Visit to a rehabilitation clinic, hand-over to design.

The clinic wants a wearable lower-body walking exoskeleton, powered at hips and knees, for elderly patients who can still stand but tire on corridors and stairs. The patient starts each movement and the machine helps: no joystick, no electrodes on the skin. We would build 10 a year.

**Wearer:** up to 100 kg; hip to knee 395 to 445 mm, knee to floor 470 to 535 mm; up to 400 mm across the hips; waist 850 to 1,050 mm; toe-out 0 to 25°. Size 42 high-top shoes, which we may alter; the ankle sits 90 mm above the floor.

**Help:** 20 N m steady and 50 N m in short peaks at each hip and knee, at joint speeds up to 180°/s.

**Movement:** hip 90° forward and 10° back, knee straight to 95°, never more than 5° past straight. Sidesteps of 10°. With power off the patient must still be able to walk.

**Loads:** each leg must stand 400 N if the patient sags. Missed stair edges happen.

**Size:** under 700 mm wide at any setting, for doors; no more than 100 mm behind the back, for chairs. 13.5 kg with shoes.

**Supply:** 2.1 hours at a mean 65 W, under 60 V, no trailing cable, battery changed without tools. A stop button within the patient's reach.

**Safety and surroundings:** indoors, sweat and wipe-down cleaning. Behind the bending knee, hard parts must leave a finger 25 mm (ISO 13854).

**Cost:** parts under €20,000 a set, with at most €3,000 for all tooling.

**Our means:** a small special-machine shop with machining, welding and sheet-metal work. Within a day's drive are foundries, moulders, printing bureaus, composite and rubber firms, upholsterers, platers, painters and electronics assemblers.

---

**Fifty newton metres, and a way to feel the patient**

The drive decides most of this machine, so I start there. Each joint needs 20 N m steadily, 50 N m at peak and 180°/s. A flat 200 W motor, 60 mm across and 38 long, gives 0.58 N m and turns 62.9 rpm per volt. Coupled straight to a 50:1 strain wave reducer at 70 percent efficiency, its peak current of 8.3 A against 4.6 A rated yields 0.58 × 8.3/4.6 × 50 × 0.7 = 37 N m, which is too little. With 100:1 the speed falls to 62.9 × 46.8/100 × 6 = 177°/s, also short. So I put the motor beside the reducer and add a toothed belt, 28 to 42 teeth. In all that is 75:1: 30 N m from the motor's rating, about 55 N m at peak, and 235°/s at 46.8 V. The reducer is rated at 25 N m, so that is the steady limit. I size the structure for 56 N m.

The belt is also how I read intent. A torque sensor in each joint would give a cleaner signal, but it adds a costly ring to the load path, forty times a year. When the patient moves the joint he drives the reducer backwards and one belt run tightens. Two 13 mm rollers pinch the runs; the tighter one pushes their yoke aside on two 1.2 mm leaves cut into the motor plate, and a foil strain bridge reads the bending. The price is that reducer friction hides the first few newton metres. The controller must offset it, helped by pressure insoles; whether a weak patient can then start each movement is to be tested. A spring-applied brake would stop the patient walking with power off, so there is none.

One crossed roller bearing, 40 × 65 × 10, carries each driven joint. It takes radial, axial and tilting loads in 10 mm of width, which matters because width counts twice at a door. All four drives are the same set of pieces, so forty a year share one set-up. The housing is milled from 7075, with the bearing and reducer seats in one piece and inside corners of 3 mm radius or more for the cutter.

A lug on each housing runs in an arc slot of the neighbouring link, between rubber pads. At 38 mm radius, 56 N m puts 1.5 kN on it, about 15 MPa of shear. The hip's hard stops are at 108° forward and 21° back, the knee's at 112° and 2° past straight. The pads cannot stop a rotor at full speed, so the controller slows the joint first. Without power, the motor's own voltage makes the driver board short its windings once the joint passes 45°/s.

**Standing beside the foot**

If the patient sags, 400 N has to reach the floor. A plate under the shoe looks natural, but the shoe's middle lies 76 mm inward of the shank tube, so the plate would bend the shank sideways with 400 × 0.076 = 30 N m. I put a rocker directly under the tube instead. Its tread is an arc of 90 mm radius about the ankle pivot, and the outsole lies 90 mm under that pivot too. Patient and machine therefore stand on the same floor at any ankle angle.

A webbing stirrup with 10 mm of slack lifts the shoe in swing. If the rocker lands on a stair and the shoe misses it, half the patient, 500 N, hangs on that stirrup. Its 8 mm shoulder screw stands 8 mm deep in the solid foot stem, and the load acts 4.8 mm out: 500 × 4.8/50 = 48 MPa.

The shank is two telescoping 6061 tubes, 28.6 and 25.4 mm across with 1.5 mm walls. The knee's 56 N m gives 56,000/625 = 90 MPa at the upper tube's cross holes and 3 × 68 = 204 at their edges, under the yield of 276; fatigue is to be worked out. With a row of six holes in the lower tube for the foot stem, knee to floor sets from 457 to 550 mm. The thigh tube is tapped for nine lengths, from 384 to 456 mm.

Toe-out is set rather than free: a slit barrel with three M5 screws clamps the thigh tube anywhere from 5° in to 30° out. Left loose, the cuffs would twist it. I estimate 59 N m of twist. Two screws would grip with 65 N m, which is thin; three give 65 × 3/2 = 97.5 N m. The grip goes on the test list. The thigh cuff may bear 700 N with both drives at peak, hence 3.42 mm of 7075 sheet. Its rear wing stops short of the bent calf, and foam completes the corner.

**Pelvis and back**

A sidestep hinge outside the hip would add to the width, so each leg swings on a 12 mm pin behind the pelvis, 15° out and 5° in, held at both ends. Clamped rods set the hip width. The battery is 36 mm thick and lies flat on a folded sheet frame, below the boards. Belt with its plate and foam 15, crossbar 16 and back unit 57 add up to 88 mm behind the back.

The tooling limit settles the covers. Two joint covers, two thigh covers and two back covers would mean six moulds, so they are printed in PA12 with 2 mm walls and painted. Sheet parts are laser-cut, and the belt and straps are sewn.

**Fingers and cables at the knee**

The hard thigh cover ends 26 mm from the fully bent knee cover, and a soft 2 mm rubber flap fills the outline. A finger can push that flap in, so the thigh link behind it keeps clear too. Its channel walls end 27 mm from the bent cover; 4 mm more of wall would leave only 23. Below them the link's rear corner is cut along that cover, 16.8 mm beside its edge and 19.4 mm under it, which makes 25.6 mm. A small bevel would leave about 24. The knee's cable runs round the drive and turns back in a half circle of 19 mm radius. That turn rolls along as the knee bends, so the cable keeps its length. Plugs of different circuits do not fit each other.

**Building and servicing**

Each drive is built and calibrated on the bench, then bolted to the part below by four M5 screws and two dowels, and to the link above by eight M4. Legs are finished before their rods slide into the pelvis. Back covers, battery and belt go on last. A drive comes off as a unit, though at the knee a glued pad must first be peeled off its M4 screws. The battery leaves sideways by a finger latch.

**Check against the brief**

- Mass: missed. 2.87 + 2 × (0.90 + 1.65 + 1.11 + 2.12 + 0.49) = 15.4 kg by estimate, against 13.5. Four full drives are the reason.
- Torque: steady met on paper, 25 N m by the reducer, the motor's heat to be tested. The 50 N m peak isn't shown: 55 guesses the efficiency and omits the belt's loss. Measure it, and raise the current if it falls short.
- Speed: met at the motor's rated torque, 235°/s; at 50 N m or on a pack down to 39 V, to be worked out and tested. A brisk knee swing is beyond it, and the 15 A supply, 702 W, can't give all four joints 50 N m at 180°/s at once; the clinic must say whether two will do.
- Movement: met. Before the pads touch, the hip has 102° forward and 15° back and the knee 106°; it reaches straight 1° into its pad and goes at most 2° past; sidestep 15°.
- Fit: met for leg lengths, toe-out and hips (up to 450 mm); waist about 800 to 1,080 by estimate, to be tried on. The toe-out clamp's grip is to be tested. For the three shortest thigh settings the tube must be sawn 27 mm shorter at the fitting.
- 400 N a leg: missed in a bent knee, and to be tested on the structure. The knee's torque holds it only briefly to about 35° of bend, where the lever is 137 mm, and steadily to 16°. The machine assists on stairs; it doesn't lift.
- Missed stair edge: 48 MPa in the screw, against 1,080 at yield; the sewn loop to be tested. The strap lifts only the shoe's outer edge, and 500 × 0.058 = 29 N m rolls the foot, so an inner strap must be added.
- Width: met, 556 mm as usually set, 626 at the widest, and about 650 there with the knees turned 30° out. Behind the back: met, 88 mm.
- Supply: 2.1 hours met by a new pack only, 46.8 × 3.2/65 = 2.3; ageing calls for more cells or a replacement limit. Voltage: met, 53.3 V charged, with braking clamped at 55.7. Cordless, tool-free battery: met.
- Stop button: met, on the belt. Walking unpowered: missed; it works only in slow steps, since the shorted windings brake a joint above 45°/s. That, and the unpowered slowing before the stops, is to be tested.
- Finger gap: met as drawn, 26 mm between the hard covers, and 25.6 mm inside the soft flap, from the thigh link's end to the bent knee cover. Printing and screw play can use up that 0.6 mm: the corner must be cut further back.
- Sweat and cleaning: painted and stainless surfaces; to be tested. The bare aluminium must still be anodised.
- Cost: not costed; quotes are needed before release. One drive used four times, printed covers and stock tube serve it, and no moulds are needed.

**What comes next**

The model that follows has none of these changes yet. All three hold up its release.

1. Sagging: give each knee a lock that grips only under power and holds the longest leg at 95°, 400 × 0.356 = 142 N m. Link and shank must be resized for it.
2. Unpowered walking: short the windings only near a stop or while that foot bears weight; the circuit has to be worked out.
3. Mass: ask the clinic whether it accepts 15.4 kg plus the locks.

design.py (build123d, millimetres) builds the pieces and their assembly, and ends with product, the parts list, where each made piece names the folder of its shop programs. Its other words: bodies: what moves as one, the first standing still; joins: how the copies of a body hold; joints: a tree, each at 0 in the pose drawn; stops: copies that meet at the end of a range; couples: gears, screws, belts and cables; cables: drawn only; order: each copy with the way it comes from, and how far; show: about six seconds of the product at work; stands: false if it is held, hung or bolted down; bends: pressed aside as the other moves; yearly: how many are made in a year; spec: the ratings, loads, sizes and flows of such a product; drives: what moves each axis; balances: it walks, flies, swims or balances; tolerances: datums, sizes and fits that matter, by piece. Part 1 of 5:

FILE: design.py
"""Walking exoskeleton with driven hips and knees: a back unit, a pelvis frame and two legs."""

import functools
import math
from bisect import bisect
from itertools import accumulate

from build123d import *


LEFT, RIGHT = 1, -1  # a leg's hand. Leg pieces have x down the link and z outward; on the left leg +y is the rear

# ---- Axes
THIGH = 420  # hip axis to knee axis
SHANK = 500  # knee axis to the tread
ANKLE_X = 410  # knee axis to the stirrup's pivot, at the height of the wearer's ankle
HIP_Y = 198  # middle of the pelvis to the outer face of a side bracket
TUBE_Z = 24  # the leg tubes' axis, outward of that face
ABDUCTION_RANGE = (-5, 15)
HIP_RANGE = (-21, 108)
SWIVEL_RANGE = (-5, 30)
KNEE_RANGE = (-2, 112)  # the straight knee lies against its stop pad, and the overrun is that pad's stroke
ANKLE_RANGE = (-25, 30)
LEAN = 35
POSE = {LEFT: dict(abduction=0, hip=96, swivel=0, knee=74, ankle=13), RIGHT: dict(abduction=-1.7, hip=27, swivel=10, knee=1, ankle=8.9)}

# ---- Shop sizes
FIT = 0.02  # off a shaft that slides into its seat
PRESS = 0.02  # off the reamed hole for a pressed dowel
TIGHT = 0.01  # on a journal that a ball bearing is pressed on, k5
NIP = 0.4  # a clamped ring stands this proud of its seat, and the hub ends this short of its link: more than the tolerances add up to
LEAD = 0.5  # lead-in chamfer
BREAK = 0.3  # broken edge
PITCH = {3: 0.5, 4: 0.7, 5: 0.8, 6: 1.0}  # ISO 261 coarse
TAP_DRILL = {3: 2.5, 4: 3.3, 5: 4.2, 6: 5.0}
CLEAR = {3: 3.4, 4: 4.5, 5: 5.5, 6: 6.6}  # ISO 273 medium
SINK = 2.24  # an ISO 10642 head, in diameters
RUN_OUT = 3  # pitches of drilled hole under a blind thread
WALL = 2  # printed covers

# ---- Strain wave reducer, cup component set 20, and its key, DIN 6885 A 3 x 3 x 10
REDUCER_OD = 70  # circular spline outer diameter, h7
REDUCER_W = 7.5  # circular spline width
REDUCER_PCD = 62  # its bolt circle
REDUCER_N = 12  # its screws, class 12.9; some makers drill 16 from size 17 up
REDUCER_HOLE = 3.5  # its screw holes
REDUCER_L = 33.5  # length over all
REDUCER_PD = 50.8  # pitch diameter of the teeth
REDUCER_BOSS = 32  # output boss diameter
REDUCER_BORE = 16  # output boss bore, H7
REDUCER_BPCD = 24  # output bolt circle
REDUCER_BN = 8  # output screws, M5 class 12.9 at 9 N m: their friction holds 160 N m
REDUCER_BHOLE = 5.5  # output screw holes
REDUCER_P = 4.7  # how far the input hub stands above the circular spline
REDUCER_HUB = 20.9  # input hub diameter
REDUCER_SHAFT = 9  # input shaft bore, H7
REDUCER_KEY = 3  # keyway width; 0: held by set screws alone
REDUCER_KH = 1.4  # keyway depth in the hub
REDUCER_SET = 3  # set screws in the hub, two at 90 degrees
KEY_B = 3  # width
KEY_H = 3  # height
KEY_L = 10  # length over the round ends
KEY_CHAMFER = 0.2  # chamfer of the long edges

# ---- Cable tie with a screw eye
CABLE_TIE_BUNDLE = 5  # diameter of the loom
CABLE_TIE_W = 3.6  # strap width
CABLE_TIE_T = 1.2  # strap thickness
CABLE_TIE_HEAD_L = 6.4  # head length, along the strap
CABLE_TIE_HEAD_W = 8.8  # width over all, across the head or its screw eye
CABLE_TIE_HEAD_H = 4.6  # head height, outward from the bundle
CABLE_TIE_HOLE = 4.4  # screw hole in the eye
CABLE_TIE_EYE_T = 1.8  # thickness of the eye
TIE_RING = (CABLE_TIE_BUNDLE / 2 + CABLE_TIE_HEAD_H + CABLE_TIE_HOLE, (CABLE_TIE_BUNDLE + CABLE_TIE_T + CABLE_TIE_HEAD_L) / 2)  # from its eye, and above its seat

# ---- Hexagon standoff behind a joint cover's skirt
SKIRT_M = 3  # both threads, major diameter
SKIRT_PITCH = 0.5  # thread pitch
SKIRT_L = 12  # length of the hexagon, the height that it gives
SKIRT_STUD = 6  # stud length
SKIRT_AF = 5.5  # width across flats
SKIRT_DEPTH = 6  # female thread depth

# ---- The stirrup's shoulder screw, ISO 7379
ANKLE_D = 8  # shoulder diameter, h8
ANKLE_L = 16  # shoulder length, +0.25 / 0
ANKLE_M = 6  # thread, major diameter
ANKLE_PITCH = 1  # thread pitch
ANKLE_B = 11  # thread length below the shoulder, neck included
ANKLE_NECK = 4.58  # neck diameter between thread and shoulder
ANKLE_NECKW = 2.6  # neck length, without thread
ANKLE_RELIEF = 2  # grinding relief under the head, where the shoulder doesn't guide
ANKLE_HEAD = 13  # head diameter
ANKLE_K = 5.5  # head height
ANKLE_HEX = 4  # hexagon socket, across flats
ANKLE_SOCKET = 3.3  # socket depth

# ---- Drive
ROLLER_BEARING = (40, 65, 10)  # crossed roller bearing: bore, outside, width
BEARING_Z = 5
BEARING_TOP, HOUSING_Z = BEARING_Z + ROLLER_BEARING[2], BEARING_Z + NIP
SHOULDER_D = 47  # hub flange and link boss, on the inner ring
PILOT_FLOOR_Z, CUP_Z, SPIGOT_TOP, SPIGOT_NECK = 2, 17, 29.5, 15  # the neck clears the flexspline screws' heads
HUB_Z = PILOT_FLOOR_Z + NIP
OUTPUT_PCD, OUTPUT_N, OUTPUT_THREAD = 31, 8, 10  # M4
SPLINE_THREAD, SPLINE_SINK = 7, 2  # M3, and its head's depth in the input cover
CUP_DEPTH, CUP_BOSS_T, CUP_THREAD, REDUCTION = REDUCER_L - REDUCER_P - REDUCER_W, 0.084 * REDUCER_PD, 10, 50
SPLINE_Z = CUP_Z + CUP_DEPTH
SPLINE_TOP = SPLINE_Z + REDUCER_W
WAVE_TOP = SPLINE_TOP + REDUCER_P
CUP_RING_T = 2.28
HOUSING_R, BASE_R, BASE_TOP, HOUSING_TOP, TAIL_X = 37.5, 40, 16, 48, 118
CUP_ROOM_D, CUP_ROOM_TOP, THROAT_D = 61, 28, 53
FLOOR_Z, SCALLOP_Z = 7, 32
BAY = [(43.5, 9.5, 8), (18.5, 34.5, 6), (46, 34.5, 6), (51, 27.5, 3), (57, 27.5, 3), (62, 34.5, 6), (99, 34.5, 6), (104, 21.5, 4), (112, 17, 6)]  # half of the motor bay
BAY_FRONT, BAY_LEDGE = (37.5, 15.5, 36), 20  # above the stop lug the bay follows the reducer's wall
SIDE_SCALLOP, END_SCALLOP = (64, 97), 44  # where the bay's walls are cut down; what is left carries the leg's side moment
LEAD_HOLE, LEAD_HOLE_D = (41, -28), 12  # the output encoder's plug goes through
SKIRT_SCREW_Z, SKIRT_THREAD = 33, 7.5
TIE_ANGLE, KNEE_TIE_ANGLE, SIDE_TIE, TIE_THREAD = 120, 150, (54, 13), 6  # M4 for the looms' ties
FLANGE_SCREWS, FLANGE_THREAD, FLANGE_DOWEL, DOWEL_DEPTH = (60, 22), 10, 4, 6.5  # four M5 and two dowels between them
RETAINER_D, RETAINER_BORE, RETAINER_T, RETAINER_PCD, RETAINER_N, RETAINER_THREAD = 82, 57, 4, 73, 8, 7.5
READER_ANGLE, READER_W, READER_T, ENCODER_RING = -45, 10, 2.5, (55, 3)
STOP_R, STOP_LUG, STOP_LUG_Z = 38, (7, 16), -6.5  # the lug is one with the housing: width, and length along its arc
STOP_SLOT_W, STOP_SLOT_DEPTH, STOP_CUSHION = 7.5, 7, 4  # the lug sinks so far into a pad, 6 degrees and 0.8 J, before it meets the slot's end
STRAIGHT_CUSHION = 2  # and only so far at the straight knee, which must not be overextended
STOP_PAD, STOP_POCKET, STOP_CORNER = (12, 9, 5), (11.5, 4.5), 3.5  # rubber of 90 Shore A: length, width, thickness; its pocket's width leaves it room to bulge
COVER_TOP, COVER_BOSS_D, COVER_BOSS_TOP = 50.8, 29, 62
O_RING, O_RING_SEAT = (53, 1.5), (56.4, 1.15)
TOP_BEARING, PILOT_BEARING, SEAL, SEAL_LIP_D = (10, 22, 6), (6, 13, 5), (10, 17, 3), 15
WAVE_SPACER, BORE_CLIP = (10.1, 13, 1.5), (23, 1, 1.1)  # DIN 472 22 x 1: groove, ring, groove's width
TOP_BEARING_Z = WAVE_TOP + WAVE_SPACER[2]
COVER_PILOT = REDUCER_OD - 0.01  # it enters the housing's H7 with 0.01 to 0.06 of play
PILOT_BEARING_Z = SPIGOT_TOP - PILOT_BEARING[2]
PRELOAD_H = 0.8  # wave washer, fitted; 1.18 free
SHAFT_TOP, SHAFT_COLLAR, SHAFT_COLLAR_T, SHAFT_NECK, SHAFT_NECK_TOP, SHAFT_FLAT = 68.7, 12, 0.8, 8, 35, 0.5
KEY_SEAT, KEY_Z = 1.8, 44.5
SHAFT_CLIP = (8.6, 1, 1.1)  # DIN 471 9 x 1: groove, ring, groove's width
MAGNET, MAGNET_SEAT = (6, 2.5), 2.3
BELT_PITCH, BELT_W, BELT_TEETH, BELT_Z = 3, 9, 87, 58.6  # HTD 3M, 261 long
BELT_BACK, BELT_LAND = 0.8, 0.38  # outside and inside the pitch line
BELT_TOOTH = [(0.35, 1.14), (0.68, 0.85), (0.84, 0.35), (0.86, 0)]
PULLEY_TEETH, PINION_TEETH = 42, 28
GROOVE = [(1, 0, 0.3), (0.85, 1.22, 0.9)]  # HTD 3M, half: width, depth and radius at the tip and at the root
PULLEY_Z, PULLEY_WEB_Z, PULLEY_TOP, PULLEY_ROOM_D, PULLEY_HUB_D, SET_SCREW_Z = 53.6, 62.6, 64.2, 33, 20, 66.3
PINION_FACE, PINION_FLANGE_D, PINION_FLANGE_T = 10.2, 30, 1
MOTOR_X, MOTOR_D, MOTOR_L, MOTOR_SHAFT, MOTOR_PILOT, MOTOR_PCD = 77.3, 60, 38, 8, 22, 38
PLATE_T, PLATE_SCREWS, PLATE_THREAD, PLATE_TRAVEL = 4, [(54, 32.5), (104, 32.5)], 7, 2
PLATE = [(46, 37.5, 4), (62, 37.5, 4), (66, 34, 6), (92, 34, 6), (96, 37.5, 4), (115, 37.5, 4), (115, 19, 3), (103, 14, 6)]  # half of the motor plate
# Two rollers pinch the belt's runs. The tighter run straightens and pushes their yoke aside on two leaves, whose strain a foil bridge reads
FEELER, FEELER_D, FEELER_W, FEELER_RACE, FEELER_STUD, FEELER_SHIM = (42, 20), 13, 9, (7, 10, 0.5), (5, 13, 7.5), (5, 10, 1.6)  # cam follower; race: diameter, flanges, their thickness; stud: diameter, length, thread
LEAF_SPAN, LEAF_Y, LEAF_T, YOKE_RELIEF, GAUGE = (47, 60), 21.4, 1.2, 0.5, (8.5, 3, 0.3)  # yoke and leaves stand clear of the housing and the motor
YOKE_GAP_Y = 27
YOKE = [(40, 9, 8), (37, 15, 4), (37, 25, 5), (45, 25, 3), (48, LEAF_Y + LEAF_T, 2), (LEAF_SPAN[1], LEAF_Y + LEAF_T, 2), (LEAF_SPAN[1], YOKE_GAP_Y, 2), (PLATE[0][0], YOKE_GAP_Y, 4)]
YOKE_WINDOW = [(LEAF_SPAN[0], LEAF_Y, 2), (LEAF_SPAN[1], LEAF_Y, 2), (LEAF_SPAN[1], 18, 2), (54, 13, 4)]
PLATE_TOP = HOUSING_TOP + PLATE_T
BOARD_D, BOARD_T, SPACER, SPACER_ANGLES = 72, 1.6, (6, 20), (60, 180, 300)
BOARD_Z = COVER_TOP + SPACER[1]
# Sockets with their plugs, of which no two with different circuits fit each other: length, width, mated height
PLUGS = {"Loom connector": (8.4, 7.2, 14.5), "Controller connector": (10.9, 7.2, 14.5), "Battery connector": (5.2, 10.2, 20),  # Nano-Fit 2 x 3 and 2 x 4, XT30
         "Switch connector": (7.5, 3.5, 6.7), "Encoder connector": (13.5, 3.5, 6.7), "Sensor connector": (10.5, 3.5, 6.7), "Insole connector": (12, 3.5, 6.7),  # JST ZH 4, 8, 6 and 7
         "Angled loom connector": (8.4, 7.2, 18.4), "Angled motor connector": (8.4, 4.6, 15.9)}  # Nano-Fit 2 x 3 and 1 x 3, lying on the board
PINS_IN, PEGS_IN = {"Angled loom connector": 2.2, "Angled motor connector": 1}, {"Angled loom connector": 10.63, "Angled motor connector": 8.18}  # from such a socket's back to the middle of its pins, and to its pegs
PEG_D, PEG_PITCH = 1.7, 5  # as the XT30's pins
ANGLED_SOCKETS = dict(inlet=("Angled loom connector", -28.3, 8.3, 70), outlet=("Angled loom connector", -28.3, -8.3, -70), motor=("Angled motor connector", -3, 27, 30))  # under the driver board: x, y, the way the wires leave
SOCKET_R, SENSOR_SOCKETS = 28.5, dict(motor=("Encoder connector", 284), joint=("Sensor connector", 265), sole=("Insole connector", 246))  # by angle
GEARING = REDUCTION * PULLEY_TEETH / PINION_TEETH
VOLTS, RPM_A_VOLT, RATED_NM, PEAK_NM = 46.8, 62.9, 30, 56

# ---- Joint covers. Rows: x, half width, top
FACE_Z, CAP_TOP, CAP_R, CAP_RING_R, CAP_EYE_R, HEAD_R, SHOULDER = 69, 80, 44, 33, 20, 52, (8, 13)
SKIRT_Z, DEEP_SKIRT_Z, SKIRT_STEP_X = 28, 15, 70
HIP_COVER = dict(rows=[(0, HEAD_R, FACE_Z), (45, 53, FACE_Z), (98, 53, FACE_Z), (122, 52.5, 60), (175, 49, 50)], notch=(122, 34), lip=51, screw=(78, 29), tip=33)
KNEE_COVER = dict(rows=[(0, HEAD_R, FACE_Z), (60, 53, FACE_Z), (122, 53, FACE_Z), (146, 52.5, 57), (220, 47, 42)], notch=(146, 37), lip=44, screw=(110, 26), tip=27)
RELIEF = 3  # the panel and the rib stand this proud
HIP_PANEL, PANEL_VENT, PANEL_VENT_D = [(0, 40, 0), (93, 40, 11)], (52, 0), 4
KNEE_RIB = [(30, 7, 0), (86, 7, 6), (106, 35, 5), (119, 35, 5)]
COVER_SCREW_Z, COVER_BOSS, HEAD_ROOM = 64.5, 9, 6.5
SKIRT_GRIP = SKIRT_L + WALL  # from the housing's wall to a skirt screw's head

# ---- Links at the drives' outputs
LINK_T, LINK_R, LINK_BORE, LINK_SINK = 8, 46, 18, (7.5, 4.4)
KNEE_PAD = (78, 16, 4)
LINK_TIE = (-58, -11)  # the tie that holds the loom before the knee

# ---- Thigh
FLANGE_D, FLANGE_T = 76, 6
SWIVEL_D, SWIVEL_L = 50, 75
JOURNAL_D, JOURNAL_BORE, SWIVEL_RELIEF = 30, (25, 78), (42, 26)  # the tube is drilled out as far as its threads, the barrel as far as its clamp
SWIVEL_PIN, SWIVEL_PIN_X, SWIVEL_WINDOW_W = (6, 40), 36, 7
OIL_HOLES, OIL_HOLE_D, OIL_HOLE_ANGLE = (18, 50), 3, 50  # in the barrel, so far round to each side
SWIVEL_SLIT, SWIVEL_CLAMPS, SWIVEL_CLAMP_Y, SWIVEL_CLAMP_SEAT, SWIVEL_CLAMP_SINK = 3, (46, 57, 68), 20, 5, 9.5  # three M5, tightened to 6 N m, set the wearer's toe-out and hold 97 N m
THIGH_TUBE, THIGH_TUBE_SPAN, TUBE_FLAT = (31.75, 6.35), (SWIVEL_RELIEF[1], 202), 0.5  # from the drive's end face
TUBE_SCREWS, LENGTH_PITCH, LENGTH_STEPS = (241, 277), 9, 4  # four steps each way make thighs of 384 to 456
CHANNEL_X, CHANNEL_END, CHANNEL_W, CHANNEL_Z, NECK_X = 231, 326, 39, 3, 306  # the channel's walls end 27 from the fully bent knee cover
CHANNEL_FLOOR = TUBE_Z - THIGH_TUBE[0] / 2 + TUBE_FLAT
THIGH_COVER_SCREWS, THIGH_COVER_GRIP, LINK_BLOCK_X = [(242, 25), (242, -25), (305, 25), (330, -25)], 11, 343
THIGH_COVER = [(179, 44.5, 43.5), (215, 45, 44), (255, 45.5, 44.5), (305, 43.5, 44), (352, 41, 43.5), (392, 39.5, 43.5)]  # x, half width, top; it slides under the hip cover's prongs
THIGH_DECK, KNEE_GAP, KNEE_SEAM = 27, 9, 2.5  # at the front its end steps down under the knee cover, at even gaps from the drive and from that cover
FINGER_GAP, THIGH_NOSE_Y = 26, -19  # ISO 13854. Behind its nose the hard cover ends so far from the fully bent knee cover, and a soft flap fills the gap
FLAP, FLAP_T, FLAP_LAP, FLAP_SPAN = (42.5, 43.5, 21), 2, 5, (313, 343)  # rear wall, top, the bend between them; its span along that wall
LOOP_GUARD = (228, 268)  # the angles between which the cover's end walls the loom's rolling loop in
THIGH_COVER_Z = 3
SCOOP = [(170, 31, 0), (200, 30, 0), (321, 17.5, 9)]
SCOOP_BRIDGE = [(305, THIGH_NOSE_Y), (345, THIGH_NOSE_Y), (345, 30), (305, 30)]  # round the scoop's end the cover is solid down to its floor
THIGH_VENTS, THIGH_VENT = [253, 259, 284, 292, 300, 308], (3, 10, -32)

# ---- Shank
SOCKET_D, SOCKET_L, SOCKET_BORE, SOCKET_FLATS, CROSS_BOLT_X = 36, 38, 28.7, 34, 146
UPPER_TUBE, UPPER_TUBE_END, TUBE_SLIT = (28.575, 1.5), 357, (3, 26)
LOWER_TUBE, LOWER_TUBE_SPAN = (25.4, 1.5), (290, 472)
SHANK_TRAVEL, GUIDE_PIN, GUIDE_X, GUIDE_SLOT = (-43, 10), (4, 28), 306, 4.2  # a spring pin in a slot keeps the lower tube in and straight
GUIDE_PROUD = 1.2  # the pin passes both walls of the lower tube, and stands so far out of its slot
INSERT_D, INSERT_BORE, INSERT_L, SADDLE_SCREWS = 25.3, 14, 40, (212, 238)  # takes the saddle's screws
CUFF_BACK, CUFF_RISE, SADDLE_T, SADDLE_SEAT_T = 24, 20, 7, 11  # the calf lies over the heel, behind the tube; the cuff goes up one step for a short shank
FOOT_HOLES, FOOT_PITCH, FOOT_LOCK_X = 6, 8, 422  # with the collar, they make shanks of 457 to 550
COLLAR_D, COLLAR_T, COLLAR_EAR, COLLAR_SLIT, COLLAR_SCREW_Y = 36, 12, (26, 16), 2.6, 20.5
STEM_D, STEM_X, STEM_BORE, STEM_SPIGOT, ROCKER_PIN_X, LOCK_THREAD = 22.2, 385, (12, 56), (18, 17), 481, 10  # it is drilled out from below
ROCKER_R, ROCKER_L, ROCKER_W, TREAD_T, ROCKER_TIP = SHANK - ANKLE_X, 100, 30, 8, 4  # the tread is an arc about the stirrup's pivot
SOLE_DROP, OUTSOLE_T = ROCKER_R, 4  # so the wearer stands on the floor, and the rocker beside him, at every angle of the ankle
STIRRUP_W, STIRRUP_BEND, STIRRUP_SEAM, STIRRUP_LAP = 25, 8, 70, 30  # webbing with 10 of slack in stance, cemented under the sole and sewn round its anchor
ANCHOR_T, ANCHOR_EYE, ANCHOR_SLOT, ANCHOR_BAR = 3.04, (8.3, 18), (13, 4), 5  # eye: bore, outside; slot: under the pivot, height
ANKLE_WASHER, ANKLE_PLAY, ANKLE_SLOT = (8.4, 16, 1.6), 0.1, 8.5  # the screw stands in the stem, and slides with it in a slot of the tube
SHOE_Y = 52  # the shoe's middle, inward of z = 0
SHOE = [(0, -118, 163, 46), (10, -121, 167, 48), (24, -120, 166, 48), (27, -118, 163, 46), (40, -120, 158, 46), (52, -119, 130, 44), (64, -117, 84, 42), (80, -112, 56, 41), (100, -106, 36, 39), (120, -100, 24, 38)]  # height, heel, toe, half width
SHOE_WALL, SHOE_BED, INSOLE_T = 5, 24, 3
PLUG, PLUG_X, PLUG_Y, PLUG_WAIST = (18, 66), 158, -26, (16, 12, 12)  # its waist: diameter, start, length

# ---- Cuffs: inner radius, sheet, span along the leg, the wings' angles, screws, holes for the key that sets the length, the strap's middle, the room between its layers, the radius of its sewn end
CUFF_FLAT, CUFF_CORNER, LINER_T, STRAP_W, STRAP_T = 24, 33, 5, 38, 1.5
THIGH_SHEET, SHANK_SHEET = 3.42, 1.9  # the thigh cuff bears the hip drive and the knee drive's reaction together
STRAP_SLOT, SLOT_BAR, STRAP_EASE, STRAP_SEAM, STRAP_TAB, TAPE_LAP = (40, 5), 8, 2, 24, 36, 50
STRAP_JOG, LAYER_GAP, TAPE_T = 30, 0.1, 2 * STRAP_T  # a strap's slant from one layer to the next, and what lies between layers that are sewn or taped
CUFF_WASHER = (5.3, 10, 0.5)  # DIN 137 A M5, pressed flat
THIGH_CUFF = dict(r=68, t=THIGH_SHEET, span=(200, 342), front=40, rear=112, screws=(259, 293), keys=TUBE_SCREWS, strap=272, loop=4, sewn=38, z=-8.3,
                  holes=[(285, 82, 18), (260, 44, 4)], slots=[*((x, 50, 3.5, 20) for x in range(287, 328, 8)), *((x, 62, 3.5, 14) for x in (222, 231, 240))])
CALF_X, CALF_CORNER, CORNER_T = 299, 8, 3  # the thigh cuff's rear wing is metal only so far, clear of the calf at full bend; its corner beyond is foam
SHANK_CUFF = dict(r=50, t=SHANK_SHEET, span=(224, 346), front=42, rear=118, screws=(244, 284), keys=(), strap=296, loop=TAPE_T, sewn=35, z=4,
                  holes=[(280, 48, 18), (304, 68, 18), (266, 52, 5), (310, 92, 4)],
                  slots=[*((x, 42, 4, 10) for x in (300, 312, 324, 335)), *((x, 63, 3.5, 7) for x in (259, 268)), *((x, 80, 3.5, 18) for x in (250, 259, 268, 277))])

# ---- Pelvis: x to the rear, y to the right, z up, from the middle of the hip axis
ROD_X, ROD_Z, ROD_SPACING, ROD_D, ROD_L, ROD_BORE, ROD_SEAT, ROD_THREAD = 123, 11, 52, 16, 115, (11, 85), 9, 12
ROD_CLIP, ROD_CLIP_EDGE = (15.2, 1, 1.1), 2  # DIN 471 16 x 1 keeps a rod in its arm: groove, ring, groove's width
BRACKET_END, BRACKET_H, BRACKET_PAD_X, BRACKET_PAD_T = ROD_X + 12, 88, ROD_X - 14, 5
BRACKET_WINDOW, BRACKET_WINDOW_R, LOOM_D, GROMMET_SLIT = (14, 72, 20), 5, 5, 1  # x, y, size
BRACKET_HOLES, BRACKET_HOLE_D = [(5, 96), (26, 88), (26, 103), (-14, 66), (-30, 64), (-49, 60), (-50, 94), (-45, 39)], 3.4  # behind and above the window
PIVOT_Y, PIVOT_D, PIVOT_END_D, PIVOT_BUSH = 55, 12, 10, (12, 14, 12, 20)
ARM_T, ARM_HUB_R, ARM_BEAM, ARM_HEAD, ARM_TONGUE, ARM_SLIT = 24, 15, 16, (67, 103, 92), (27, 14), 1.6
ARM_STOP_R, ARM_STOP = 22, (6, 36)
ARM_GAP = ARM_T + 2 * 1 + 0.2  # the arm, its bushes' flanges and play
ARM_CRANK, ARM_CRANK_SPAN = 8, (45, 58)  # the hub lies behind the crossbar, clear of the wearer, and the head comes forward
CROSSBAR_T, CROSSBAR_DEPTH, CROSSBAR_WEB = 6, 16, 3  # its cheek; above the arms it is a channel
CROSSBAR_W, CROSSBAR_SPAN = 76, (28, 448)
POST, POST_SCREWS, POST_DOWEL, POST_DOWEL_Y = (40, 44), (26, 30), (6, 16), 14
CROSSBAR_X = ROD_X + ARM_CRANK - ARM_GAP / 2 - CROSSBAR_T
CHEEK = [(-11, 42, 4), (-2, 47, 8), (-2, 68, 12), (24, 68, 12), (25, CROSSBAR_W / 2, 8)]  # half: z, y
CROSSBAR_CHANNEL, CROSSBAR_WINDOW = [(50, 28, 8), (200, 28, 40), (220, 30, 40), (438, 30, 8)], (225, 430, 22)  # the looms run up the channel
SPINE_SCREWS, BELT_SCREWS = [(33, 62), (33, 192), (34, 288), (34, 440)], [(33, 112), (33, 170)]
SEAT_PAD, PAD_T = [(-11, 70, 14), (30, 70, 20), (60, 40, 12)], 12

# ---- Back unit: x up the spine, y to the left, z to the rear
BACK_Z, BACK_L, BACK_NOSE, BACK_W = -8, 506, 30, 150
BACK = [(0, 72, 45), (30, 74, 47), (80, 75, 51), (200, 75, 54), (330, 75, 54), (400, 75, 52), (450, 74, 48), (BACK_L + 2, 74, 44)]  # x, half width, depth
BACK_SEAM = 200  # the cover is printed in two lengths
BACK_TONGUE = (8, 80, 49.4)  # of the lower length, under the upper: reach, width, its underside
BATTERY_X, BATTERY, BATTERY_PLAY = 78, (112, 132, 36), 0.4
BACK_VENTS, BACK_VENT = [*range(218, 271, 13), *range(298, 338, 13)], (5.5, 14, 44)
BACK_BOSS, BACK_BOSS_X, BACK_BOSS_Z = (24, 40), 280, (53, 57)  # a low pad on the rear face, between the vents
BACK_SCREWS, BACK_SCREW_Z, FOOT_RECESS = (66, 284, 447), 17, (8, 73, 8, 34)
ARM_NOTCH, LOOM_NOTCH = [(-1, 17.5), (42, 17.5, 6), (57, 4, 3), (57, -1)], (116, 33)  # in the cover's foot
SPINE_T, SPINE_W, SPINE_SPAN, SPINE_RIB, SPINE_TAB, SPINE_NOTCH = 1.52, 136, (58, 472), 11, (16, 24), (75, 27)
POWER_BOARD, POWER_BOARD_X, POWER_HOLES, STANDOFF = (52, 120), 247, (42, 110), 8
POWER_SOCKETS = dict(left=("Loom connector", -15, 36), right=("Loom connector", -15, -36), switch=("Switch connector", -18, 0), battery=("Battery connector", 17, -42),
                     controller=("Controller connector", 19, 0))  # on the power board, beside the vents
CONTROLLER, CONTROLLER_X, CONTROLLER_HOLES = (154, 103), 354, (144, 93)
IMU, IMU_X = (28, 36, 12), 456
BACK_PAD = (222, 456, 80)

# ---- Waist belt
WAIST, WAIST_R, BELT_T, BELT_SPAN, BELT_GAP = (194, 316), 62, 3, (92, 190), 30
WAIST_RISE = (0, 24, 18, 24, 0)  # the belt climbs toward the front: back, corner, flank, corner, front
LUMBAR_T, LUMBAR_SPAN, LUMBAR_WING, WAIST_CORNER = 5, (66, 204), 36, 24
SEAM_TAPE, SEAM_ANGLE = (132, 5, 1), 75  # down each wing of the lumbar pad, so far round its corner
WEBBING_Z, KEEPER = 114, (84, 28, 24)
POD, POD_AT, POD_TILT, POD_POSTS = (64, 36, 22), (44, 180), 15, [(-8, 9), (-8, -9)]
BELT_PLATE, BELT_PLATE_WINDOW, BELT_SLEEVE = (88, 96, 2.28), (56, 40), (5.3, 10, LUMBAR_T + BELT_T)  # the belt runs behind this plate and pulls on its whole face
PAD_HOLES, BELT_POCKETS = (BELT_SLEEVE[1] - 0.3, 6.3), (BELT_SLEEVE[1] - 0.3, 10)  # tight on the sleeves; the pad carries the switch's posts, whose washers lie sunk in the belt


# ---------------------------------------------------------------- Sketch and feature helpers

LOW = (Align.CENTER, Align.CENTER, Align.MIN)
HIGH = (Align.CENTER, Align.CENTER, Align.MAX)


def polar(r, angle):
    return r * math.cos(math.radians(angle)), r * math.sin(math.radians(angle))


def bolt_circle(pcd, count, start=0.0):
    return [polar(pcd / 2, start + 360 * k / count) for k in range(count)]


def paired(points):
    """Each point and its twin across the x axis."""
    return [(p[0], way * p[1]) for p in points for way in (1, -1)]


def grid(dx, dy, x=0.0, y=0.0):
    return [(x + i * dx / 2, y + j * dy / 2) for i in (-1, 1) for j in (-1, 1)]


def symmetric(half):
    """Corners (x, y, radius) of one half, closed by their mirror image across the x axis."""
    return [*half, *((x, -y, *r) for x, y, *r in reversed(half) if y)]


def outline(corners, plane=Plane.XY):
    """A face through corners (x, y) or (x, y, radius)."""
    if sum(a[0] * b[1] - b[0] * a[1] for a, b in zip(corners, [*corners[1:], corners[0]])) < 0:
        corners = corners[::-1]
    spots, arcs, ends = [Vector(c[0], c[1]) for c in corners], [], []
    for k, here in enumerate(spots):
        r = corners[k][2] if len(corners[k]) > 2 else 0
        back, on = (spots[k - 1] - here).normalized(), (spots[(k + 1) % len(spots)] - here).normalized()
        half = math.radians(back.get_angle(on)) / 2
        reach = r / math.tan(half) if half < 1.57 else 0
        ends.append((here + back * reach, here + on * reach))
        arcs.append([Edge.make_three_point_arc(ends[k][0], here + (back + on).normalized() * (r / math.sin(half) - r), ends[k][1])] if reach else [])
    edges = []
    for k, arc in enumerate(arcs):
        a, b = ends[k][1], ends[(k + 1) % len(ends)][0]
        edges += arc + ([Edge.make_line(a, b)] if (a - b).length > 1e-6 else [])
    return plane * Face(Wire(edges))


def shrunk(corners, by):
    """Clockwise corners (x, y, radius), each side moved inward."""
    spots, moved = [Vector(c[0], c[1]) for c in corners], []
    for k, here in enumerate(spots):
        a, b = (Vector(v.Y, -v.X).normalized() for v in (here - spots[k - 1], spots[(k + 1) % len(spots)] - here))
        to = here + (a + b) * (by / (1 + a.dot(b)))
        moved.append((to.X, to.Y, corners[k][2]))
    return moved


def broken(profile):
    """A turned profile (d, z) or (d, z, chamfer) with its chamfers cut in."""
    points = []
    for k, (d, z, *c) in enumerate(profile):
        for other in (profile[k - 1], profile[(k + 1) % len(profile)]) if c else ():
            run = math.hypot((other[0] - d) / 2, other[1] - z)
            points.append((d + (other[0] - d) * c[0] / run, z + (other[1] - z) * c[0] / run))
        points += [] if c else [(d, z)]
    return points


def turned(profile):
    """The half section of a turned piece, to revolve about Z."""
    return outline([(d / 2, z) for d, z in broken(profile)], Plane.XZ)


def level(z, up=True):
    """A face to drill from: it looks along +Z, or along -Z with x kept."""
    return Location((0, 0, z), (0 if up else 180, 0, 0))


def facing(at, normal):
    return Plane(at, z_dir=normal).location


def point(frame, *at):
    return [round(v, 4) for v in (frame * Pos(*at)).position]


def way(frame, *along):
    return [round(v, 6) for v in (frame * Pos(*along)).position - frame.position]


def on(points, z, up=True):
    return Locations(*(Pos(x, y) * level(z, up) for x, y in points))


def tapped(size, depth):
    """Blind threads at the current locations, with the drilled run-out under them."""
    Hole(size / 2, depth)
    Hole(TAP_DRILL[size] / 2, depth + RUN_OUT * PITCH[size])


def sunk(size, depth):
    """Countersunk clearance holes for ISO 10642 screws at the current locations."""
    CounterSinkHole(CLEAR[size] / 2, SINK * size / 2, depth, counter_sink_angle=90)


def seat(d, depth, lead=LEAD):
    """Bores with a lead-in at the current locations."""
    Hole(d / 2, depth)
    Cone(d / 2, d / 2 + lead, lead, align=HIGH, mode=Mode.SUBTRACT)


def handed(part, hand):
    return part if hand == LEFT else part.mirror(Plane.XZ)


# ---------------------------------------------------------------- Lofted bodies


def section(x, y0, y1, z0, z1, n, mid, slope, side):
    """The outline across X at x: y0 to y1 wide at height mid, z0 to z1 high. n: 2 an ellipse, 3 full, 6 nearly square; (above, below) if they differ. Both halves lean in from mid by slope, the draft."""
    y, half, edges = (y0 + y1) / 2, (y1 - y0) / 2, []
    for high, power in zip((z1 - mid, z0 - mid), n if isinstance(n, tuple) else (n, n)):
        if abs(high) < 1e-6:
            edges.append(Edge.make_line((x, y1, mid), (x, y0, mid)))
            continue
        lean = min(slope * abs(high), 0.6 * half)
        turns = [k * math.pi / 400 for k in range(401)]
        rise = [abs(math.sin(t)) ** (2 / power) if 0 < k < 400 else 0 for k, t in enumerate(turns)]
        fine = [Vector(x, y + (half - lean * r) * math.copysign(abs(math.cos(t)) ** (2 / power), math.cos(t)), mid + high * r) for t, r in zip(turns, rise)]
        run = [0, *accumulate((b - a).length for a, b in zip(fine, fine[1:]))]
        spots = [(bisect(run, s := run[-1] * k / 12) - 1, s) for k in range(1, 12)]
        points = [fine[0], *(fine[i] + (fine[i + 1] - fine[i]) * ((s - run[i]) / (run[i + 1] - run[i])) for i, s in spots), fine[-1]]
        ways = [Vector(0, -lean, way * high).normalized() * (run[-1] / 12) for way in (1, -1)]
        edges.append(Edge.make_spline(points, ways, parameters=list(range(13)), scale=False))
    return Wire([edges[side < 0], Edge.make_line((x, y0, mid), (x, y1, mid))] if side else edges)


def rounded(s, depth, how):
    """Rows that close the end s over depth: a "dome", a barrel about "y" or "z" (which narrows at its tip, for draft), or "flat" with an edge of that radius."""
    x, y0, y1, z0, z1, n, mid = s
    y, out = (y0 + y1) / 2, []
    for f in (0.12, 0.2, 0.3, 0.4, 0.5, 0.6, 0.7, 0.8, 0.87, 0.93, 0.97, 0.99, 1):
        fy, fz = {"dome": (f, f), "y": (1, f), "z": (f, 1 - (1 - f) ** 4 * 1.3), "flat": (1, 1)}[how]
        edge = abs(depth) * (1 - f) * (how == "flat")
        out.append((x + depth * (1 - math.sqrt(1 - f * f)), y + (y0 - y) * fy + edge, y + (y1 - y) * fy - edge, mid + (z0 - mid) * fz + edge, mid + (z1 - mid) * fz - edge, n, mid))
    return out


def even(rows):
    """Rows at even steps, on curves that pass through the given ones and never overshoot them: a loft through uneven sections bulges."""
    flat = [(*r[:5], *(r[5] if isinstance(r[5], tuple) else (r[5], r[5])), r[6]) for r in rows]
    steps = [math.hypot(b[0] - a[0], max(abs(v - u) for u, v in zip(a[1:5], b[1:5]))) for a, b in zip(flat, flat[1:])]
    rates = [[(v - u) / h for u, v in zip(a, b)] for a, b, h in zip(flat, flat[1:], steps)]
    slopes = [rates[0], *([2 * p * q / (p + q) if p * q > 0 else 0 for p, q in zip(a, b)] for a, b in zip(rates, rates[1:])), rates[-1]]
    out, count = [], min(max(round(sum(steps) / 15), 20), 40)
    for i in range(count):
        s, k = i * sum(steps) / (count - 1), 0
        while k < len(steps) - 1 and s > steps[k]:
            s, k = s - steps[k], k + 1
        t, h = s / steps[k], steps[k]
        r = [(1 + 2 * t) * (1 - t) ** 2 * a + t * (1 - t) ** 2 * h * p + t * t * (3 - 2 * t) * b + t * t * (t - 1) * h * q for a, b, p, q in zip(flat[k], flat[k + 1], slopes[k], slopes[k + 1])]
        out.append((*r[:5], (r[5], r[6]), r[7]))
    return out


def laid(rows, wall, start, end, past):
    rows = [(*r[:5], r[5] if len(r) > 5 else 2.5, r[6] if len(r) > 6 else (r[3] + r[4]) / 2) for r in rows]
    if wall:
        slope = lambda k, i: (rows[min(k + 1, len(rows) - 1)][i] - rows[max(k - 1, 0)][i]) / (rows[min(k + 1, len(rows) - 1)][0] - rows[max(k - 1, 0)][0])
        rows = [(r[0], *(r[i] + wall * math.hypot(1, slope(k, i)) * (1 if i % 2 else -1) for i in range(1, 5)), *r[5:]) for k, r in enumerate(rows)]
    for way, how in ((1, start), (-1, end)):
        first, rest = (rows[0], rows[1:]) if way > 0 else (rows[-1], rows[-2::-1])
        first = (first[0] + way * (wall if how else -past * bool(wall)), *first[1:])
        rows = ((rounded(first, way * max(how[0] - wall, 1), how[1]) if how else [first]) + rest)[::way]
    return even(rows)


def body(rows, wall=0.0, start=None, end=None, side=0, past=1.0, draft=1.5, at=Plane.XY):
    """A smooth solid along X through rows (x, y0, y1, z0, z1, n, mid); n and mid may be left off; mid = z0 (a flat bottom) is for solid bodies with square or dome ends only.
    start, end: (depth, "dome", "y", "z" or "flat") closes that end inside the first or last x, round or with an edge radius, and the next row lies further in than depth; None cuts it square and leaves it open.
    With wall: the room inside, which runs past an open end. side: 1 or -1 gives only what lies above or below mid; a room then reaches 1 past it, so that a half shell is the one less the other. at: where X, Y and Z lie."""
    rows = [(*r[:6], r[6] - side * bool(wall)) for r in laid(rows, wall, start, end, past)]
    near = [(rows[max(k - 1, 0)], rows[min(k + 1, len(rows) - 1)]) for k in range(len(rows))]
    steep = [min(math.hypot(1, max(abs(b[1] - a[1]), abs(b[2] - a[2])) / (b[0] - a[0])), 4) for a, b in near]
    return Solid.make_loft([at * section(*r, math.tan(math.radians(draft)) * s, side) for r, s in zip(rows, steep)])


# ---------------------------------------------------------------- Drive

SPLINE_SCREWS = bolt_circle(REDUCER_PCD, REDUCER_N, 180 / REDUCER_N)
CUP_SCREWS = bolt_circle(REDUCER_BPCD, REDUCER_BN)
OUTPUT_SCREWS = bolt_circle(OUTPUT_PCD, OUTPUT_N, 180 / OUTPUT_N)
RETAINER_SCREWS = bolt_circle(RETAINER_PCD, RETAINER_N, 180 / RETAINER_N)
MOTOR_SCREWS = [(MOTOR_X + x, y) for x, y in bolt_circle(MOTOR_PCD, 4, 45)]
SPACERS = [polar(REDUCER_PCD / 2, a) for a in SPACER_ANGLES]
END_SCREWS = grid(*FLANGE_SCREWS)
END_DOWELS = [(way * FLANGE_SCREWS[0] / 2, 0) for way in (1, -1)]
END_FACE = Plane((TAIL_X, 0, TUBE_Z), x_dir=(0, 1, 0), z_dir=(1, 0, 0)).location  # where a leg tube starts: z down the leg, y outward
SKIRT_SCREWS = [facing((0, way * HOUSING_R, SKIRT_SCREW_Z), (0, way, 0)) for way in (1, -1)]


def round_tie(way):
    """A tie's place on the round wall, where the hip's loom climbs to the driver board."""
    return Plane((*polar(HOUSING_R, way * TIE_ANGLE), SKIRT_SCREW_Z), x_dir=(*polar(1, way * (TIE_ANGLE - 90)), 0), z_dir=(*polar(1, way * TIE_ANGLE), 0)).location


def knee_tie(way):
    """Where the knee's loom leaves its rolling loop, running round the wall."""
    return Plane((*polar(HOUSING_R, way * KNEE_TIE_ANGLE), SKIRT_SCREW_Z), x_dir=(0, 0, 1), z_dir=(*polar(1, way * KNEE_TIE_ANGLE), 0)).location


def link_tie(way):
    return Pos(LINK_TIE[0], way * LINK_TIE[1]) * Rot(0, 0, -90 * way)


def side_tie(way):
    return Plane((SIDE_TIE[0], way * HOUSING_R, SIDE_TIE[1]), x_dir=(0, 0, 1), z_dir=(0, way, 0)).location


TIE_SCREWS = [spot(way) for spot in (round_tie, knee_tie, side_tie) for way in (1, -1)]


def beyond(ends, by):
    """The angles that lie so far outside both ends, along the stop's circle."""
    return ends[0] - math.degrees(by / STOP_R), ends[1] + math.degrees(by / STOP_R)


def arc_slot(r, angles, w, z=0):
    with BuildSketch(Plane.XY.offset(z)) as slot:
        SlotArc(Edge.make_circle(r, start_angle=angles[0], end_angle=angles[1]), w)
    return slot.sketch


def make_drive_housing():
    with BuildPart() as housing:
        tail = (TAIL_X, HOUSING_R, 2)
        for half, top in (([(-BASE_R, BASE_R, BASE_R), (8, BASE_R, 30), (24, HOUSING_R, 30), tail], BASE_TOP), ([(-HOUSING_R, HOUSING_R, HOUSING_R), tail], HOUSING_TOP)):
            extrude(outline(symmetric(half), Plane.XY.offset(HOUSING_Z)), top - HOUSING_Z)
        for half, floor in ((BAY, FLOOR_Z), ([BAY_FRONT, *BAY[1:]], BAY_LEDGE)):
            extrude(outline(symmetric(half), Plane.XY.offset(floor)), HOUSING_TOP, mode=Mode.SUBTRACT)
        with Locations((sum(SIDE_SCALLOP) / 2, 0, SCALLOP_Z)):
            Box(SIDE_SCALLOP[1] - SIDE_SCALLOP[0], 2 * BASE_R, HOUSING_TOP, align=LOW, mode=Mode.SUBTRACT)
        with Locations((TAIL_X, 0, BAY_LEDGE)):
            Box(END_SCALLOP, END_SCALLOP, HOUSING_TOP, align=LOW, mode=Mode.SUBTRACT)
        with Locations(level(HOUSING_TOP)):
            seat(REDUCER_OD, HOUSING_TOP - SPLINE_Z, BREAK)  # circular spline and input cover, H7
            Hole(O_RING_SEAT[0] / 2, HOUSING_TOP - SPLINE_Z + O_RING_SEAT[1])
            Hole(THROAT_D / 2, HOUSING_TOP)
        with Locations(level(HOUSING_Z, up=False)):
            seat(ROLLER_BEARING[1], BEARING_TOP - HOUSING_Z)  # crossed roller bearing, H7
            Hole(CUP_ROOM_D / 2, CUP_ROOM_TOP - HOUSING_Z)
        with on(SPLINE_SCREWS, SPLINE_Z):
            tapped(3, SPLINE_THREAD)
        with on(paired(PLATE_SCREWS), HOUSING_TOP):
            tapped(4, PLATE_THREAD)
        with on(RETAINER_SCREWS, HOUSING_Z, up=False):
            tapped(3, RETAINER_THREAD)
        extrude(arc_slot(STOP_R, beyond((0, 0), (STOP_LUG[1] - STOP_LUG[0]) / 2), STOP_LUG[0], HOUSING_Z), HOUSING_Z - STOP_LUG_Z, dir=(0, 0, -1))
        with on([LEAD_HOLE], HOUSING_Z, up=False):
            Hole(LEAD_HOLE_D / 2, FLOOR_Z - HOUSING_Z)
        with Locations(*SKIRT_SCREWS):
            tapped(3, SKIRT_THREAD)
        with Locations(*TIE_SCREWS):
            tapped(4, TIE_THREAD)
        with Locations(END_FACE):
            with Locations(*END_SCREWS):
                tapped(5, FLANGE_THREAD)
            with Locations(*END_DOWELS):
                Hole((FLANGE_DOWEL - PRESS) / 2, DOWEL_DEPTH + 1)
    return housing.part


RETAINER_Z = BEARING_Z - RETAINER_T


def make_bearing_retainer():
    with BuildPart() as ring:
        with BuildSketch(Plane.XY.offset(RETAINER_Z)):
            Circle(RETAINER_D / 2)
            Circle(RETAINER_BORE / 2, mode=Mode.SUBTRACT)
            add(outline(symmetric([(STOP_R - STOP_LUG[0] / 2 - 1, STOP_LUG[1] / 2 + 0.5, 4), (RETAINER_D, STOP_LUG[1] / 2 + 0.5)])), mode=Mode.SUBTRACT)  # notch round the stop lug
        extrude(amount=RETAINER_T)
        with Locations(Rot(0, 0, READER_ANGLE) * Pos(RETAINER_PCD / 2, 0, RETAINER_Z)):
            Box(RETAINER_D / 3, READER_W, READER_T, align=LOW, mode=Mode.SUBTRACT)
        with on(RETAINER_SCREWS, RETAINER_Z, up=False):
            sunk(3, RETAINER_T)
    return ring.part


HUB = [(0, HUB_Z), (ROLLER_BEARING[0] - FIT, HUB_Z, LEAD), (ROLLER_BEARING[0] - FIT, BEARING_TOP), (SHOULDER_D, BEARING_TOP, BREAK), (SHOULDER_D, CUP_Z, BREAK), (REDUCER_BORE - FIT, CUP_Z),
       (REDUCER_BORE - FIT, CUP_Z + CUP_BOSS_T - LEAD), (SPIGOT_NECK, CUP_Z + CUP_BOSS_T), (SPIGOT_NECK, SPIGOT_TOP), (PILOT_BEARING[1], SPIGOT_TOP, BREAK), (PILOT_BEARING[1], PILOT_BEARING_Z - PRELOAD_H), (0, PILOT_BEARING_Z - PRELOAD_H)]


def make_output_hub():
    with BuildPart() as hub:
        revolve(turned(HUB), Axis.Z)
        with on(CUP_SCREWS, CUP_Z):
            tapped(5, CUP_THREAD)
        with on(OUTPUT_SCREWS, HUB_Z, up=False):
            tapped(4, OUTPUT_THREAD)
    return hub.part


def make_flexspline_ring():
    with BuildPart() as ring:
        with BuildSketch():
            Circle(REDUCER_BOSS / 2 + 0.5)
            Circle(SPIGOT_NECK / 2 + 0.1, mode=Mode.SUBTRACT)
            with Locations(*CUP_SCREWS):
                Circle(CLEAR[5] / 2, mode=Mode.SUBTRACT)
        extrude(amount=CUP_RING_T)
    return ring.part


TOP_BEARING_TOP = TOP_BEARING_Z + TOP_BEARING[2]
SEAL_Z = COVER_BOSS_TOP - SEAL[2]
INPUT_COVER = [(O_RING_SEAT[0], SPLINE_TOP), (COVER_PILOT, SPLINE_TOP, BREAK), (COVER_PILOT, COVER_TOP, BREAK), (COVER_BOSS_D, COVER_TOP), (COVER_BOSS_D, COVER_BOSS_TOP, LEAD),
               (SEAL[1], COVER_BOSS_TOP, BREAK), (SEAL[1], SEAL_Z), (SEAL_LIP_D, SEAL_Z), (SEAL_LIP_D, TOP_BEARING_TOP), (TOP_BEARING[1], TOP_BEARING_TOP),
               (TOP_BEARING[1], SPLINE_TOP + O_RING_SEAT[1], LEAD), (O_RING_SEAT[0], SPLINE_TOP + O_RING_SEAT[1])]
SPLINE_HEAD_D, BORE_GROOVE = 6, (TOP_BEARING_Z - BORE_CLIP[2], TOP_BEARING_Z)


def make_input_cover():
    with BuildPart() as cover:
        revolve(turned(INPUT_COVER), Axis.Z)
        with Locations(level(BORE_GROOVE[0])):  # the bearing's outer ring lies between this circlip and the shoulder
            Cylinder(BORE_CLIP[0] / 2, BORE_CLIP[2], align=LOW, mode=Mode.SUBTRACT)
        with on(SPLINE_SCREWS, COVER_TOP):
            CounterBoreHole(CLEAR[3] / 2, SPLINE_HEAD_D / 2, SPLINE_SINK, COVER_TOP - SPLINE_TOP)
        with on(SPACERS, COVER_TOP):
            Hole(3 / 2, COVER_TOP - SPLINE_TOP)
    return cover.part


# The collar, the bearing's inner ring, the spacer, the wave generator and its circlip are one stack, held both ways
COLLAR_TOP = TOP_BEARING_TOP + SHAFT_COLLAR_T

INPUT_SHAFT = [(0, PILOT_BEARING_Z), (PILOT_BEARING[0] - FIT, PILOT_BEARING_Z, BREAK), (PILOT_BEARING[0] - FIT, SPIGOT_TOP), (SHAFT_NECK, SPIGOT_TOP), (SHAFT_NECK, SHAFT_NECK_TOP), (REDUCER_SHAFT - FIT, SHAFT_NECK_TOP + LEAD),
               (REDUCER_SHAFT - FIT, WAVE_TOP), (TOP_BEARING[0] + TIGHT, WAVE_TOP, BREAK), (TOP_BEARING[0] + TIGHT, TOP_BEARING_TOP), (SHAFT_COLLAR, TOP_BEARING_TOP), (SHAFT_COLLAR, COLLAR_TOP), (TOP_BEARING[0] - FIT, COLLAR_TOP),
               (TOP_BEARING[0] - FIT, SHAFT_TOP, BREAK), (MAGNET[0] + 0.1, SHAFT_TOP), (MAGNET[0] + 0.1, SHAFT_TOP - MAGNET_SEAT), (0, SHAFT_TOP - MAGNET_SEAT)]
KEY_PLANE = Plane((0, REDUCER_SHAFT / 2 - KEY_SEAT, KEY_Z), x_dir=(0, 0, 1), z_dir=(0, 1, 0))


def make_input_shaft():
    with BuildPart() as shaft:
        revolve(turned(INPUT_SHAFT), Axis.Z)
        revolve(turned([(SHAFT_CLIP[0], SPLINE_Z), (SHAFT_COLLAR, SPLINE_Z), (SHAFT_COLLAR, SPLINE_Z - SHAFT_CLIP[2]), (SHAFT_CLIP[0], SPLINE_Z - SHAFT_CLIP[2])]), Axis.Z, mode=Mode.SUBTRACT)
        with BuildSketch(KEY_PLANE):
            SlotOverall(KEY_L, KEY_B)
        extrude(amount=KEY_B, mode=Mode.SUBTRACT)
        with Locations((0, TOP_BEARING[0] / 2, PULLEY_TOP)):  # flat for the pulley's set screw
            Box(TOP_BEARING[0], 2 * SHAFT_FLAT, SHAFT_TOP, align=LOW, mode=Mode.SUBTRACT)
    return shaft.part


WAVE_RING = [(WAVE_SPACER[0], 0), (WAVE_SPACER[1], 0), WAVE_SPACER[1:], WAVE_SPACER[::2]]


def make_wave_spacer():
    with BuildPart() as spacer:
        revolve(turned(WAVE_RING), Axis.Z)
    return spacer.part


def pitch_r(teeth):
    return teeth * BELT_PITCH / (2 * math.pi)


PULLEY_D = 2 * (pitch_r(PULLEY_TEETH) - BELT_LAND)
PULLEY = [(PULLEY_ROOM_D, PULLEY_Z, BREAK), (PULLEY_D + 1, PULLEY_Z), (PULLEY_D + 1, PULLEY_TOP), (PULLEY_HUB_D, PULLEY_TOP), (PULLEY_HUB_D, SHAFT_TOP, BREAK), (TOP_BEARING[0], SHAFT_TOP),
          (TOP_BEARING[0], PULLEY_WEB_Z, BREAK), (PULLEY_ROOM_D, PULLEY_WEB_Z)]
PULLEY_SCREWS = [facing((*polar(PULLEY_HUB_D / 2, a), SET_SCREW_Z), (*polar(1, a), 0)) for a in (0, 90)]


def toothed(teeth, start, z):
    """The section of an HTD 3M pulley with a groove at the angle start."""
    r, flanks = pitch_r(teeth) - BELT_LAND, [(way * w, depth, corner) for way in (-1, 1) for w, depth, corner in GROOVE[::-way]]
    return outline([(*polar(math.hypot(r - depth, w) if depth else r, start + 360 * k / teeth + math.degrees(w / (r - depth))), corner) for k in range(teeth) for w, depth, corner in flanks], Plane.XY.offset(z))


def make_reducer_pulley():
    """Turned from toothed bar."""
    with BuildPart() as pulley:
        extrude(toothed(PULLEY_TEETH, 180, PULLEY_Z), SHAFT_TOP - PULLEY_Z)
        revolve(turned(PULLEY), Axis.Z, mode=Mode.INTERSECT)
        with Locations(*PULLEY_SCREWS):
            Hole(3 / 2, PULLEY_HUB_D / 2 - 2)
    return pulley.part


def make_motor_plate():
    with BuildPart() as plate:
        with BuildSketch(Plane.XY.offset(HOUSING_TOP)):
            add(outline(symmetric(YOKE + PLATE)))
            add(outline(symmetric(YOKE_WINDOW)), mode=Mode.SUBTRACT)
            with Locations(*paired(PLATE_SCREWS)):  # the plate slides to tension the belt
                SlotCenterToCenter(2 * PLATE_TRAVEL, CLEAR[4], mode=Mode.SUBTRACT)
        extrude(amount=PLATE_T)
        with Locations((LEAF_SPAN[1], 0, HOUSING_TOP)):
            Box(LEAF_SPAN[1], 2 * YOKE_GAP_Y, YOKE_RELIEF, align=(Align.MAX, Align.CENTER, Align.MIN), mode=Mode.SUBTRACT)
        with on(paired([FEELER]), PLATE_TOP):
            Hole(FEELER_STUD[0] / 2, PLATE_T)  # H7
        with on([(MOTOR_X, 0)], PLATE_TOP):
            Hole(MOTOR_PILOT / 2, PLATE_T)
        with on(MOTOR_SCREWS, PLATE_TOP):
            sunk(4, PLATE_T)
        with on(paired([HIP_COVER["screw"], KNEE_COVER["screw"]]), PLATE_TOP):
            Hole(3 / 2, PLATE_T)
    return plate.part


def make_stop_pad():
    with BuildPart() as pad:
        with BuildSketch():
            RectangleRounded(*STOP_PAD[:2], STOP_CORNER)
        extrude(amount=STOP_PAD[2])
    return pad.part


def lying(piece, x, y, heading):
    """An angled socket's place under the driver board; its z is the way that its wires leave."""
    return Pos(x, y, BOARD_Z - PLUGS[piece][1] / 2) * Rot(0, 0, heading) * Plane((-PINS_IN[piece], 0, 0), x_dir=(0, -1, 0), z_dir=(1, 0, 0)).location


DRIVER_PLUGS = {**{name: (socket[0], lying(*socket)) for name, socket in ANGLED_SOCKETS.items()},
                **{f"{name} sensor": (piece, Rot(0, 0, angle) * Pos(SOCKET_R, 0) * level(BOARD_Z, False)) for name, (piece, angle) in SENSOR_SOCKETS.items()}}


def make_driver_board():
    with BuildPart() as board:
        Cylinder(BOARD_D / 2, BOARD_T, align=LOW)
        with on(SPACERS, BOARD_T):
            Hole(3.2 / 2, BOARD_T)
        with on([point(lying(*socket), way * PEG_PITCH / 2, 0, PEGS_IN[socket[0]])[:2] for socket in ANGLED_SOCKETS.values() for way in (1, -1)], BOARD_T):
            Hole(PEG_D / 2, BOARD_T)
    return board.part


# ---------------------------------------------------------------- Joint covers


def cover_half(half, top, inset):
    """Corners of half a cover's section: skirt, bevelled shoulder and face."""
    w, z, ease = half - inset, top - inset, inset * 0.4
    return [(w, DEEP_SKIRT_Z - 5 - inset), (w, z - SHOULDER[1] + ease, 8 - inset), (w - SHOULDER[0] + ease, z, 5 - inset)]


def cover_body(rows, inset):
    """A cover's solid: a round head on the joint's axis and a faceted tail."""
    with BuildPart() as solid:
        side = cover_half(*rows[0][1:], inset)
        revolve(outline([(0, side[0][1]), *side, (0, side[-1][1])], Plane.YZ), Axis.Z, 180)
        halves = [(x, cover_half(w, top, inset)) for x, w, top in rows]
        loft([outline([*h, *((-c[0], *c[1:]) for c in reversed(h))], Plane.YZ.offset(x)) for x, h in halves], ruled=True)
    return solid.part


def joint_cover(rows, notch, lip, screw, tip, relief, vents=()):
    end, (notch_x, notch_y) = rows[-1][0], notch
    fork = lambda grow: symmetric([(notch_x - grow, notch_y + grow, 14 + grow), (end + 5, notch_y + grow + 3)])
    with BuildPart() as room:
        add(cover_body(rows, WALL))
        revolve(outline([(0, FACE_Z - 5), (CAP_R - WALL, FACE_Z - 5), (CAP_R - WALL, FACE_Z), (CAP_R - WALL - 2.5, CAP_TOP - WALL - 1, 2), (0, CAP_TOP - WALL - 1)], Plane.XZ), Axis.Z)
        extrude(outline(fork(WALL), Plane.XY.offset(lip)), FACE_Z, mode=Mode.SUBTRACT)
        with on(paired([screw]), PLATE_TOP):
            Cylinder(COVER_BOSS / 2, FACE_Z, align=LOW, mode=Mode.SUBTRACT)
        with Locations(*(place * Pos(0, 0, SKIRT_L) for place in SKIRT_SCREWS)):  # only a flat for each post, so that the skirt slides past the leads
            Cylinder(COVER_BOSS / 2, HEAD_R, align=LOW, mode=Mode.SUBTRACT)
    with BuildPart() as cover:
        add(cover_body(rows, 0))
        loft([outline(shrunk(symmetric(relief), by), Plane.XY.offset(z)) for z, by in ((FACE_Z - 0.5, 0), (FACE_Z + RELIEF, RELIEF / 2))], ruled=True)
        revolve(outline([(0, FACE_Z - 4), (CAP_R, FACE_Z - 4), (CAP_R, FACE_Z + 1), (CAP_R - 2.5, CAP_TOP, 3), (CAP_RING_R + 1, CAP_TOP), (CAP_RING_R, CAP_TOP - 1), (CAP_RING_R - 3, CAP_TOP - 1),
                         (CAP_RING_R - 4, CAP_TOP - 0.2), (CAP_EYE_R + 2, CAP_TOP - 0.2), (CAP_EYE_R + 1, CAP_TOP - 1), (CAP_EYE_R, CAP_TOP - 0.2), (0, CAP_TOP - 0.2)], Plane.XZ), Axis.Z)
        add(room.part, mode=Mode.SUBTRACT)
        extrude(outline(fork(0)), CAP_TOP, mode=Mode.SUBTRACT)
        hem = [(-2 * HEAD_R, 0), (-2 * HEAD_R, SKIRT_Z), (SKIRT_STEP_X, SKIRT_Z, 6), (SKIRT_STEP_X + 12, DEEP_SKIRT_Z, 6), (notch_x, DEEP_SKIRT_Z, 40), (end - 4, tip, 5), (end + 2, tip + 12), (end + 2, 0)]
        extrude(outline(hem, Plane.XZ), 2 * HEAD_R, both=True, mode=Mode.SUBTRACT)
        with on(paired([screw]), CAP_TOP):
            CounterBoreHole(CLEAR[4] / 2 - 0.3, HEAD_ROOM / 2, CAP_TOP - COVER_SCREW_Z, CAP_TOP - PLATE_TOP)
        with Locations(*(place * Pos(0, 0, HEAD_R) for place in SKIRT_SCREWS)):
            CounterBoreHole(CLEAR[3] / 2, HEAD_ROOM / 2, HEAD_R - SKIRT_GRIP, HEAD_R)
        for vent in vents:
            with on([vent], CAP_TOP):
                Hole(PANEL_VENT_D / 2, CAP_TOP - PLATE_TOP)
    return cover.part


def make_hip_cover():
    return joint_cover(**HIP_COVER, relief=HIP_PANEL, vents=[PANEL_VENT])


def make_knee_cover():
    return joint_cover(**KNEE_COVER, relief=KNEE_RIB)


# ---------------------------------------------------------------- The two links that the drives' outputs turn against

HIP_ENDS, KNEE_ENDS = (-HIP_RANGE[1], -HIP_RANGE[0]), KNEE_RANGE  # the stop lug's travel, on a left link
CUSHIONS = {HIP_ENDS: (STOP_CUSHION, STOP_CUSHION), KNEE_ENDS: (STRAIGHT_CUSHION, STOP_CUSHION)}
PAD_REACH = (STOP_LUG[1] + STOP_PAD[0]) / 2  # from the lug to the middle of a pad that it just touches


def pad_places(ends, hand=LEFT):
    angles = [beyond(ends, PAD_REACH - cushion)[end] for end, cushion in enumerate(CUSHIONS[ends])]
    return [Rot(0, 0, hand * angle - 90) * Pos(0, STOP_R) for angle in angles]
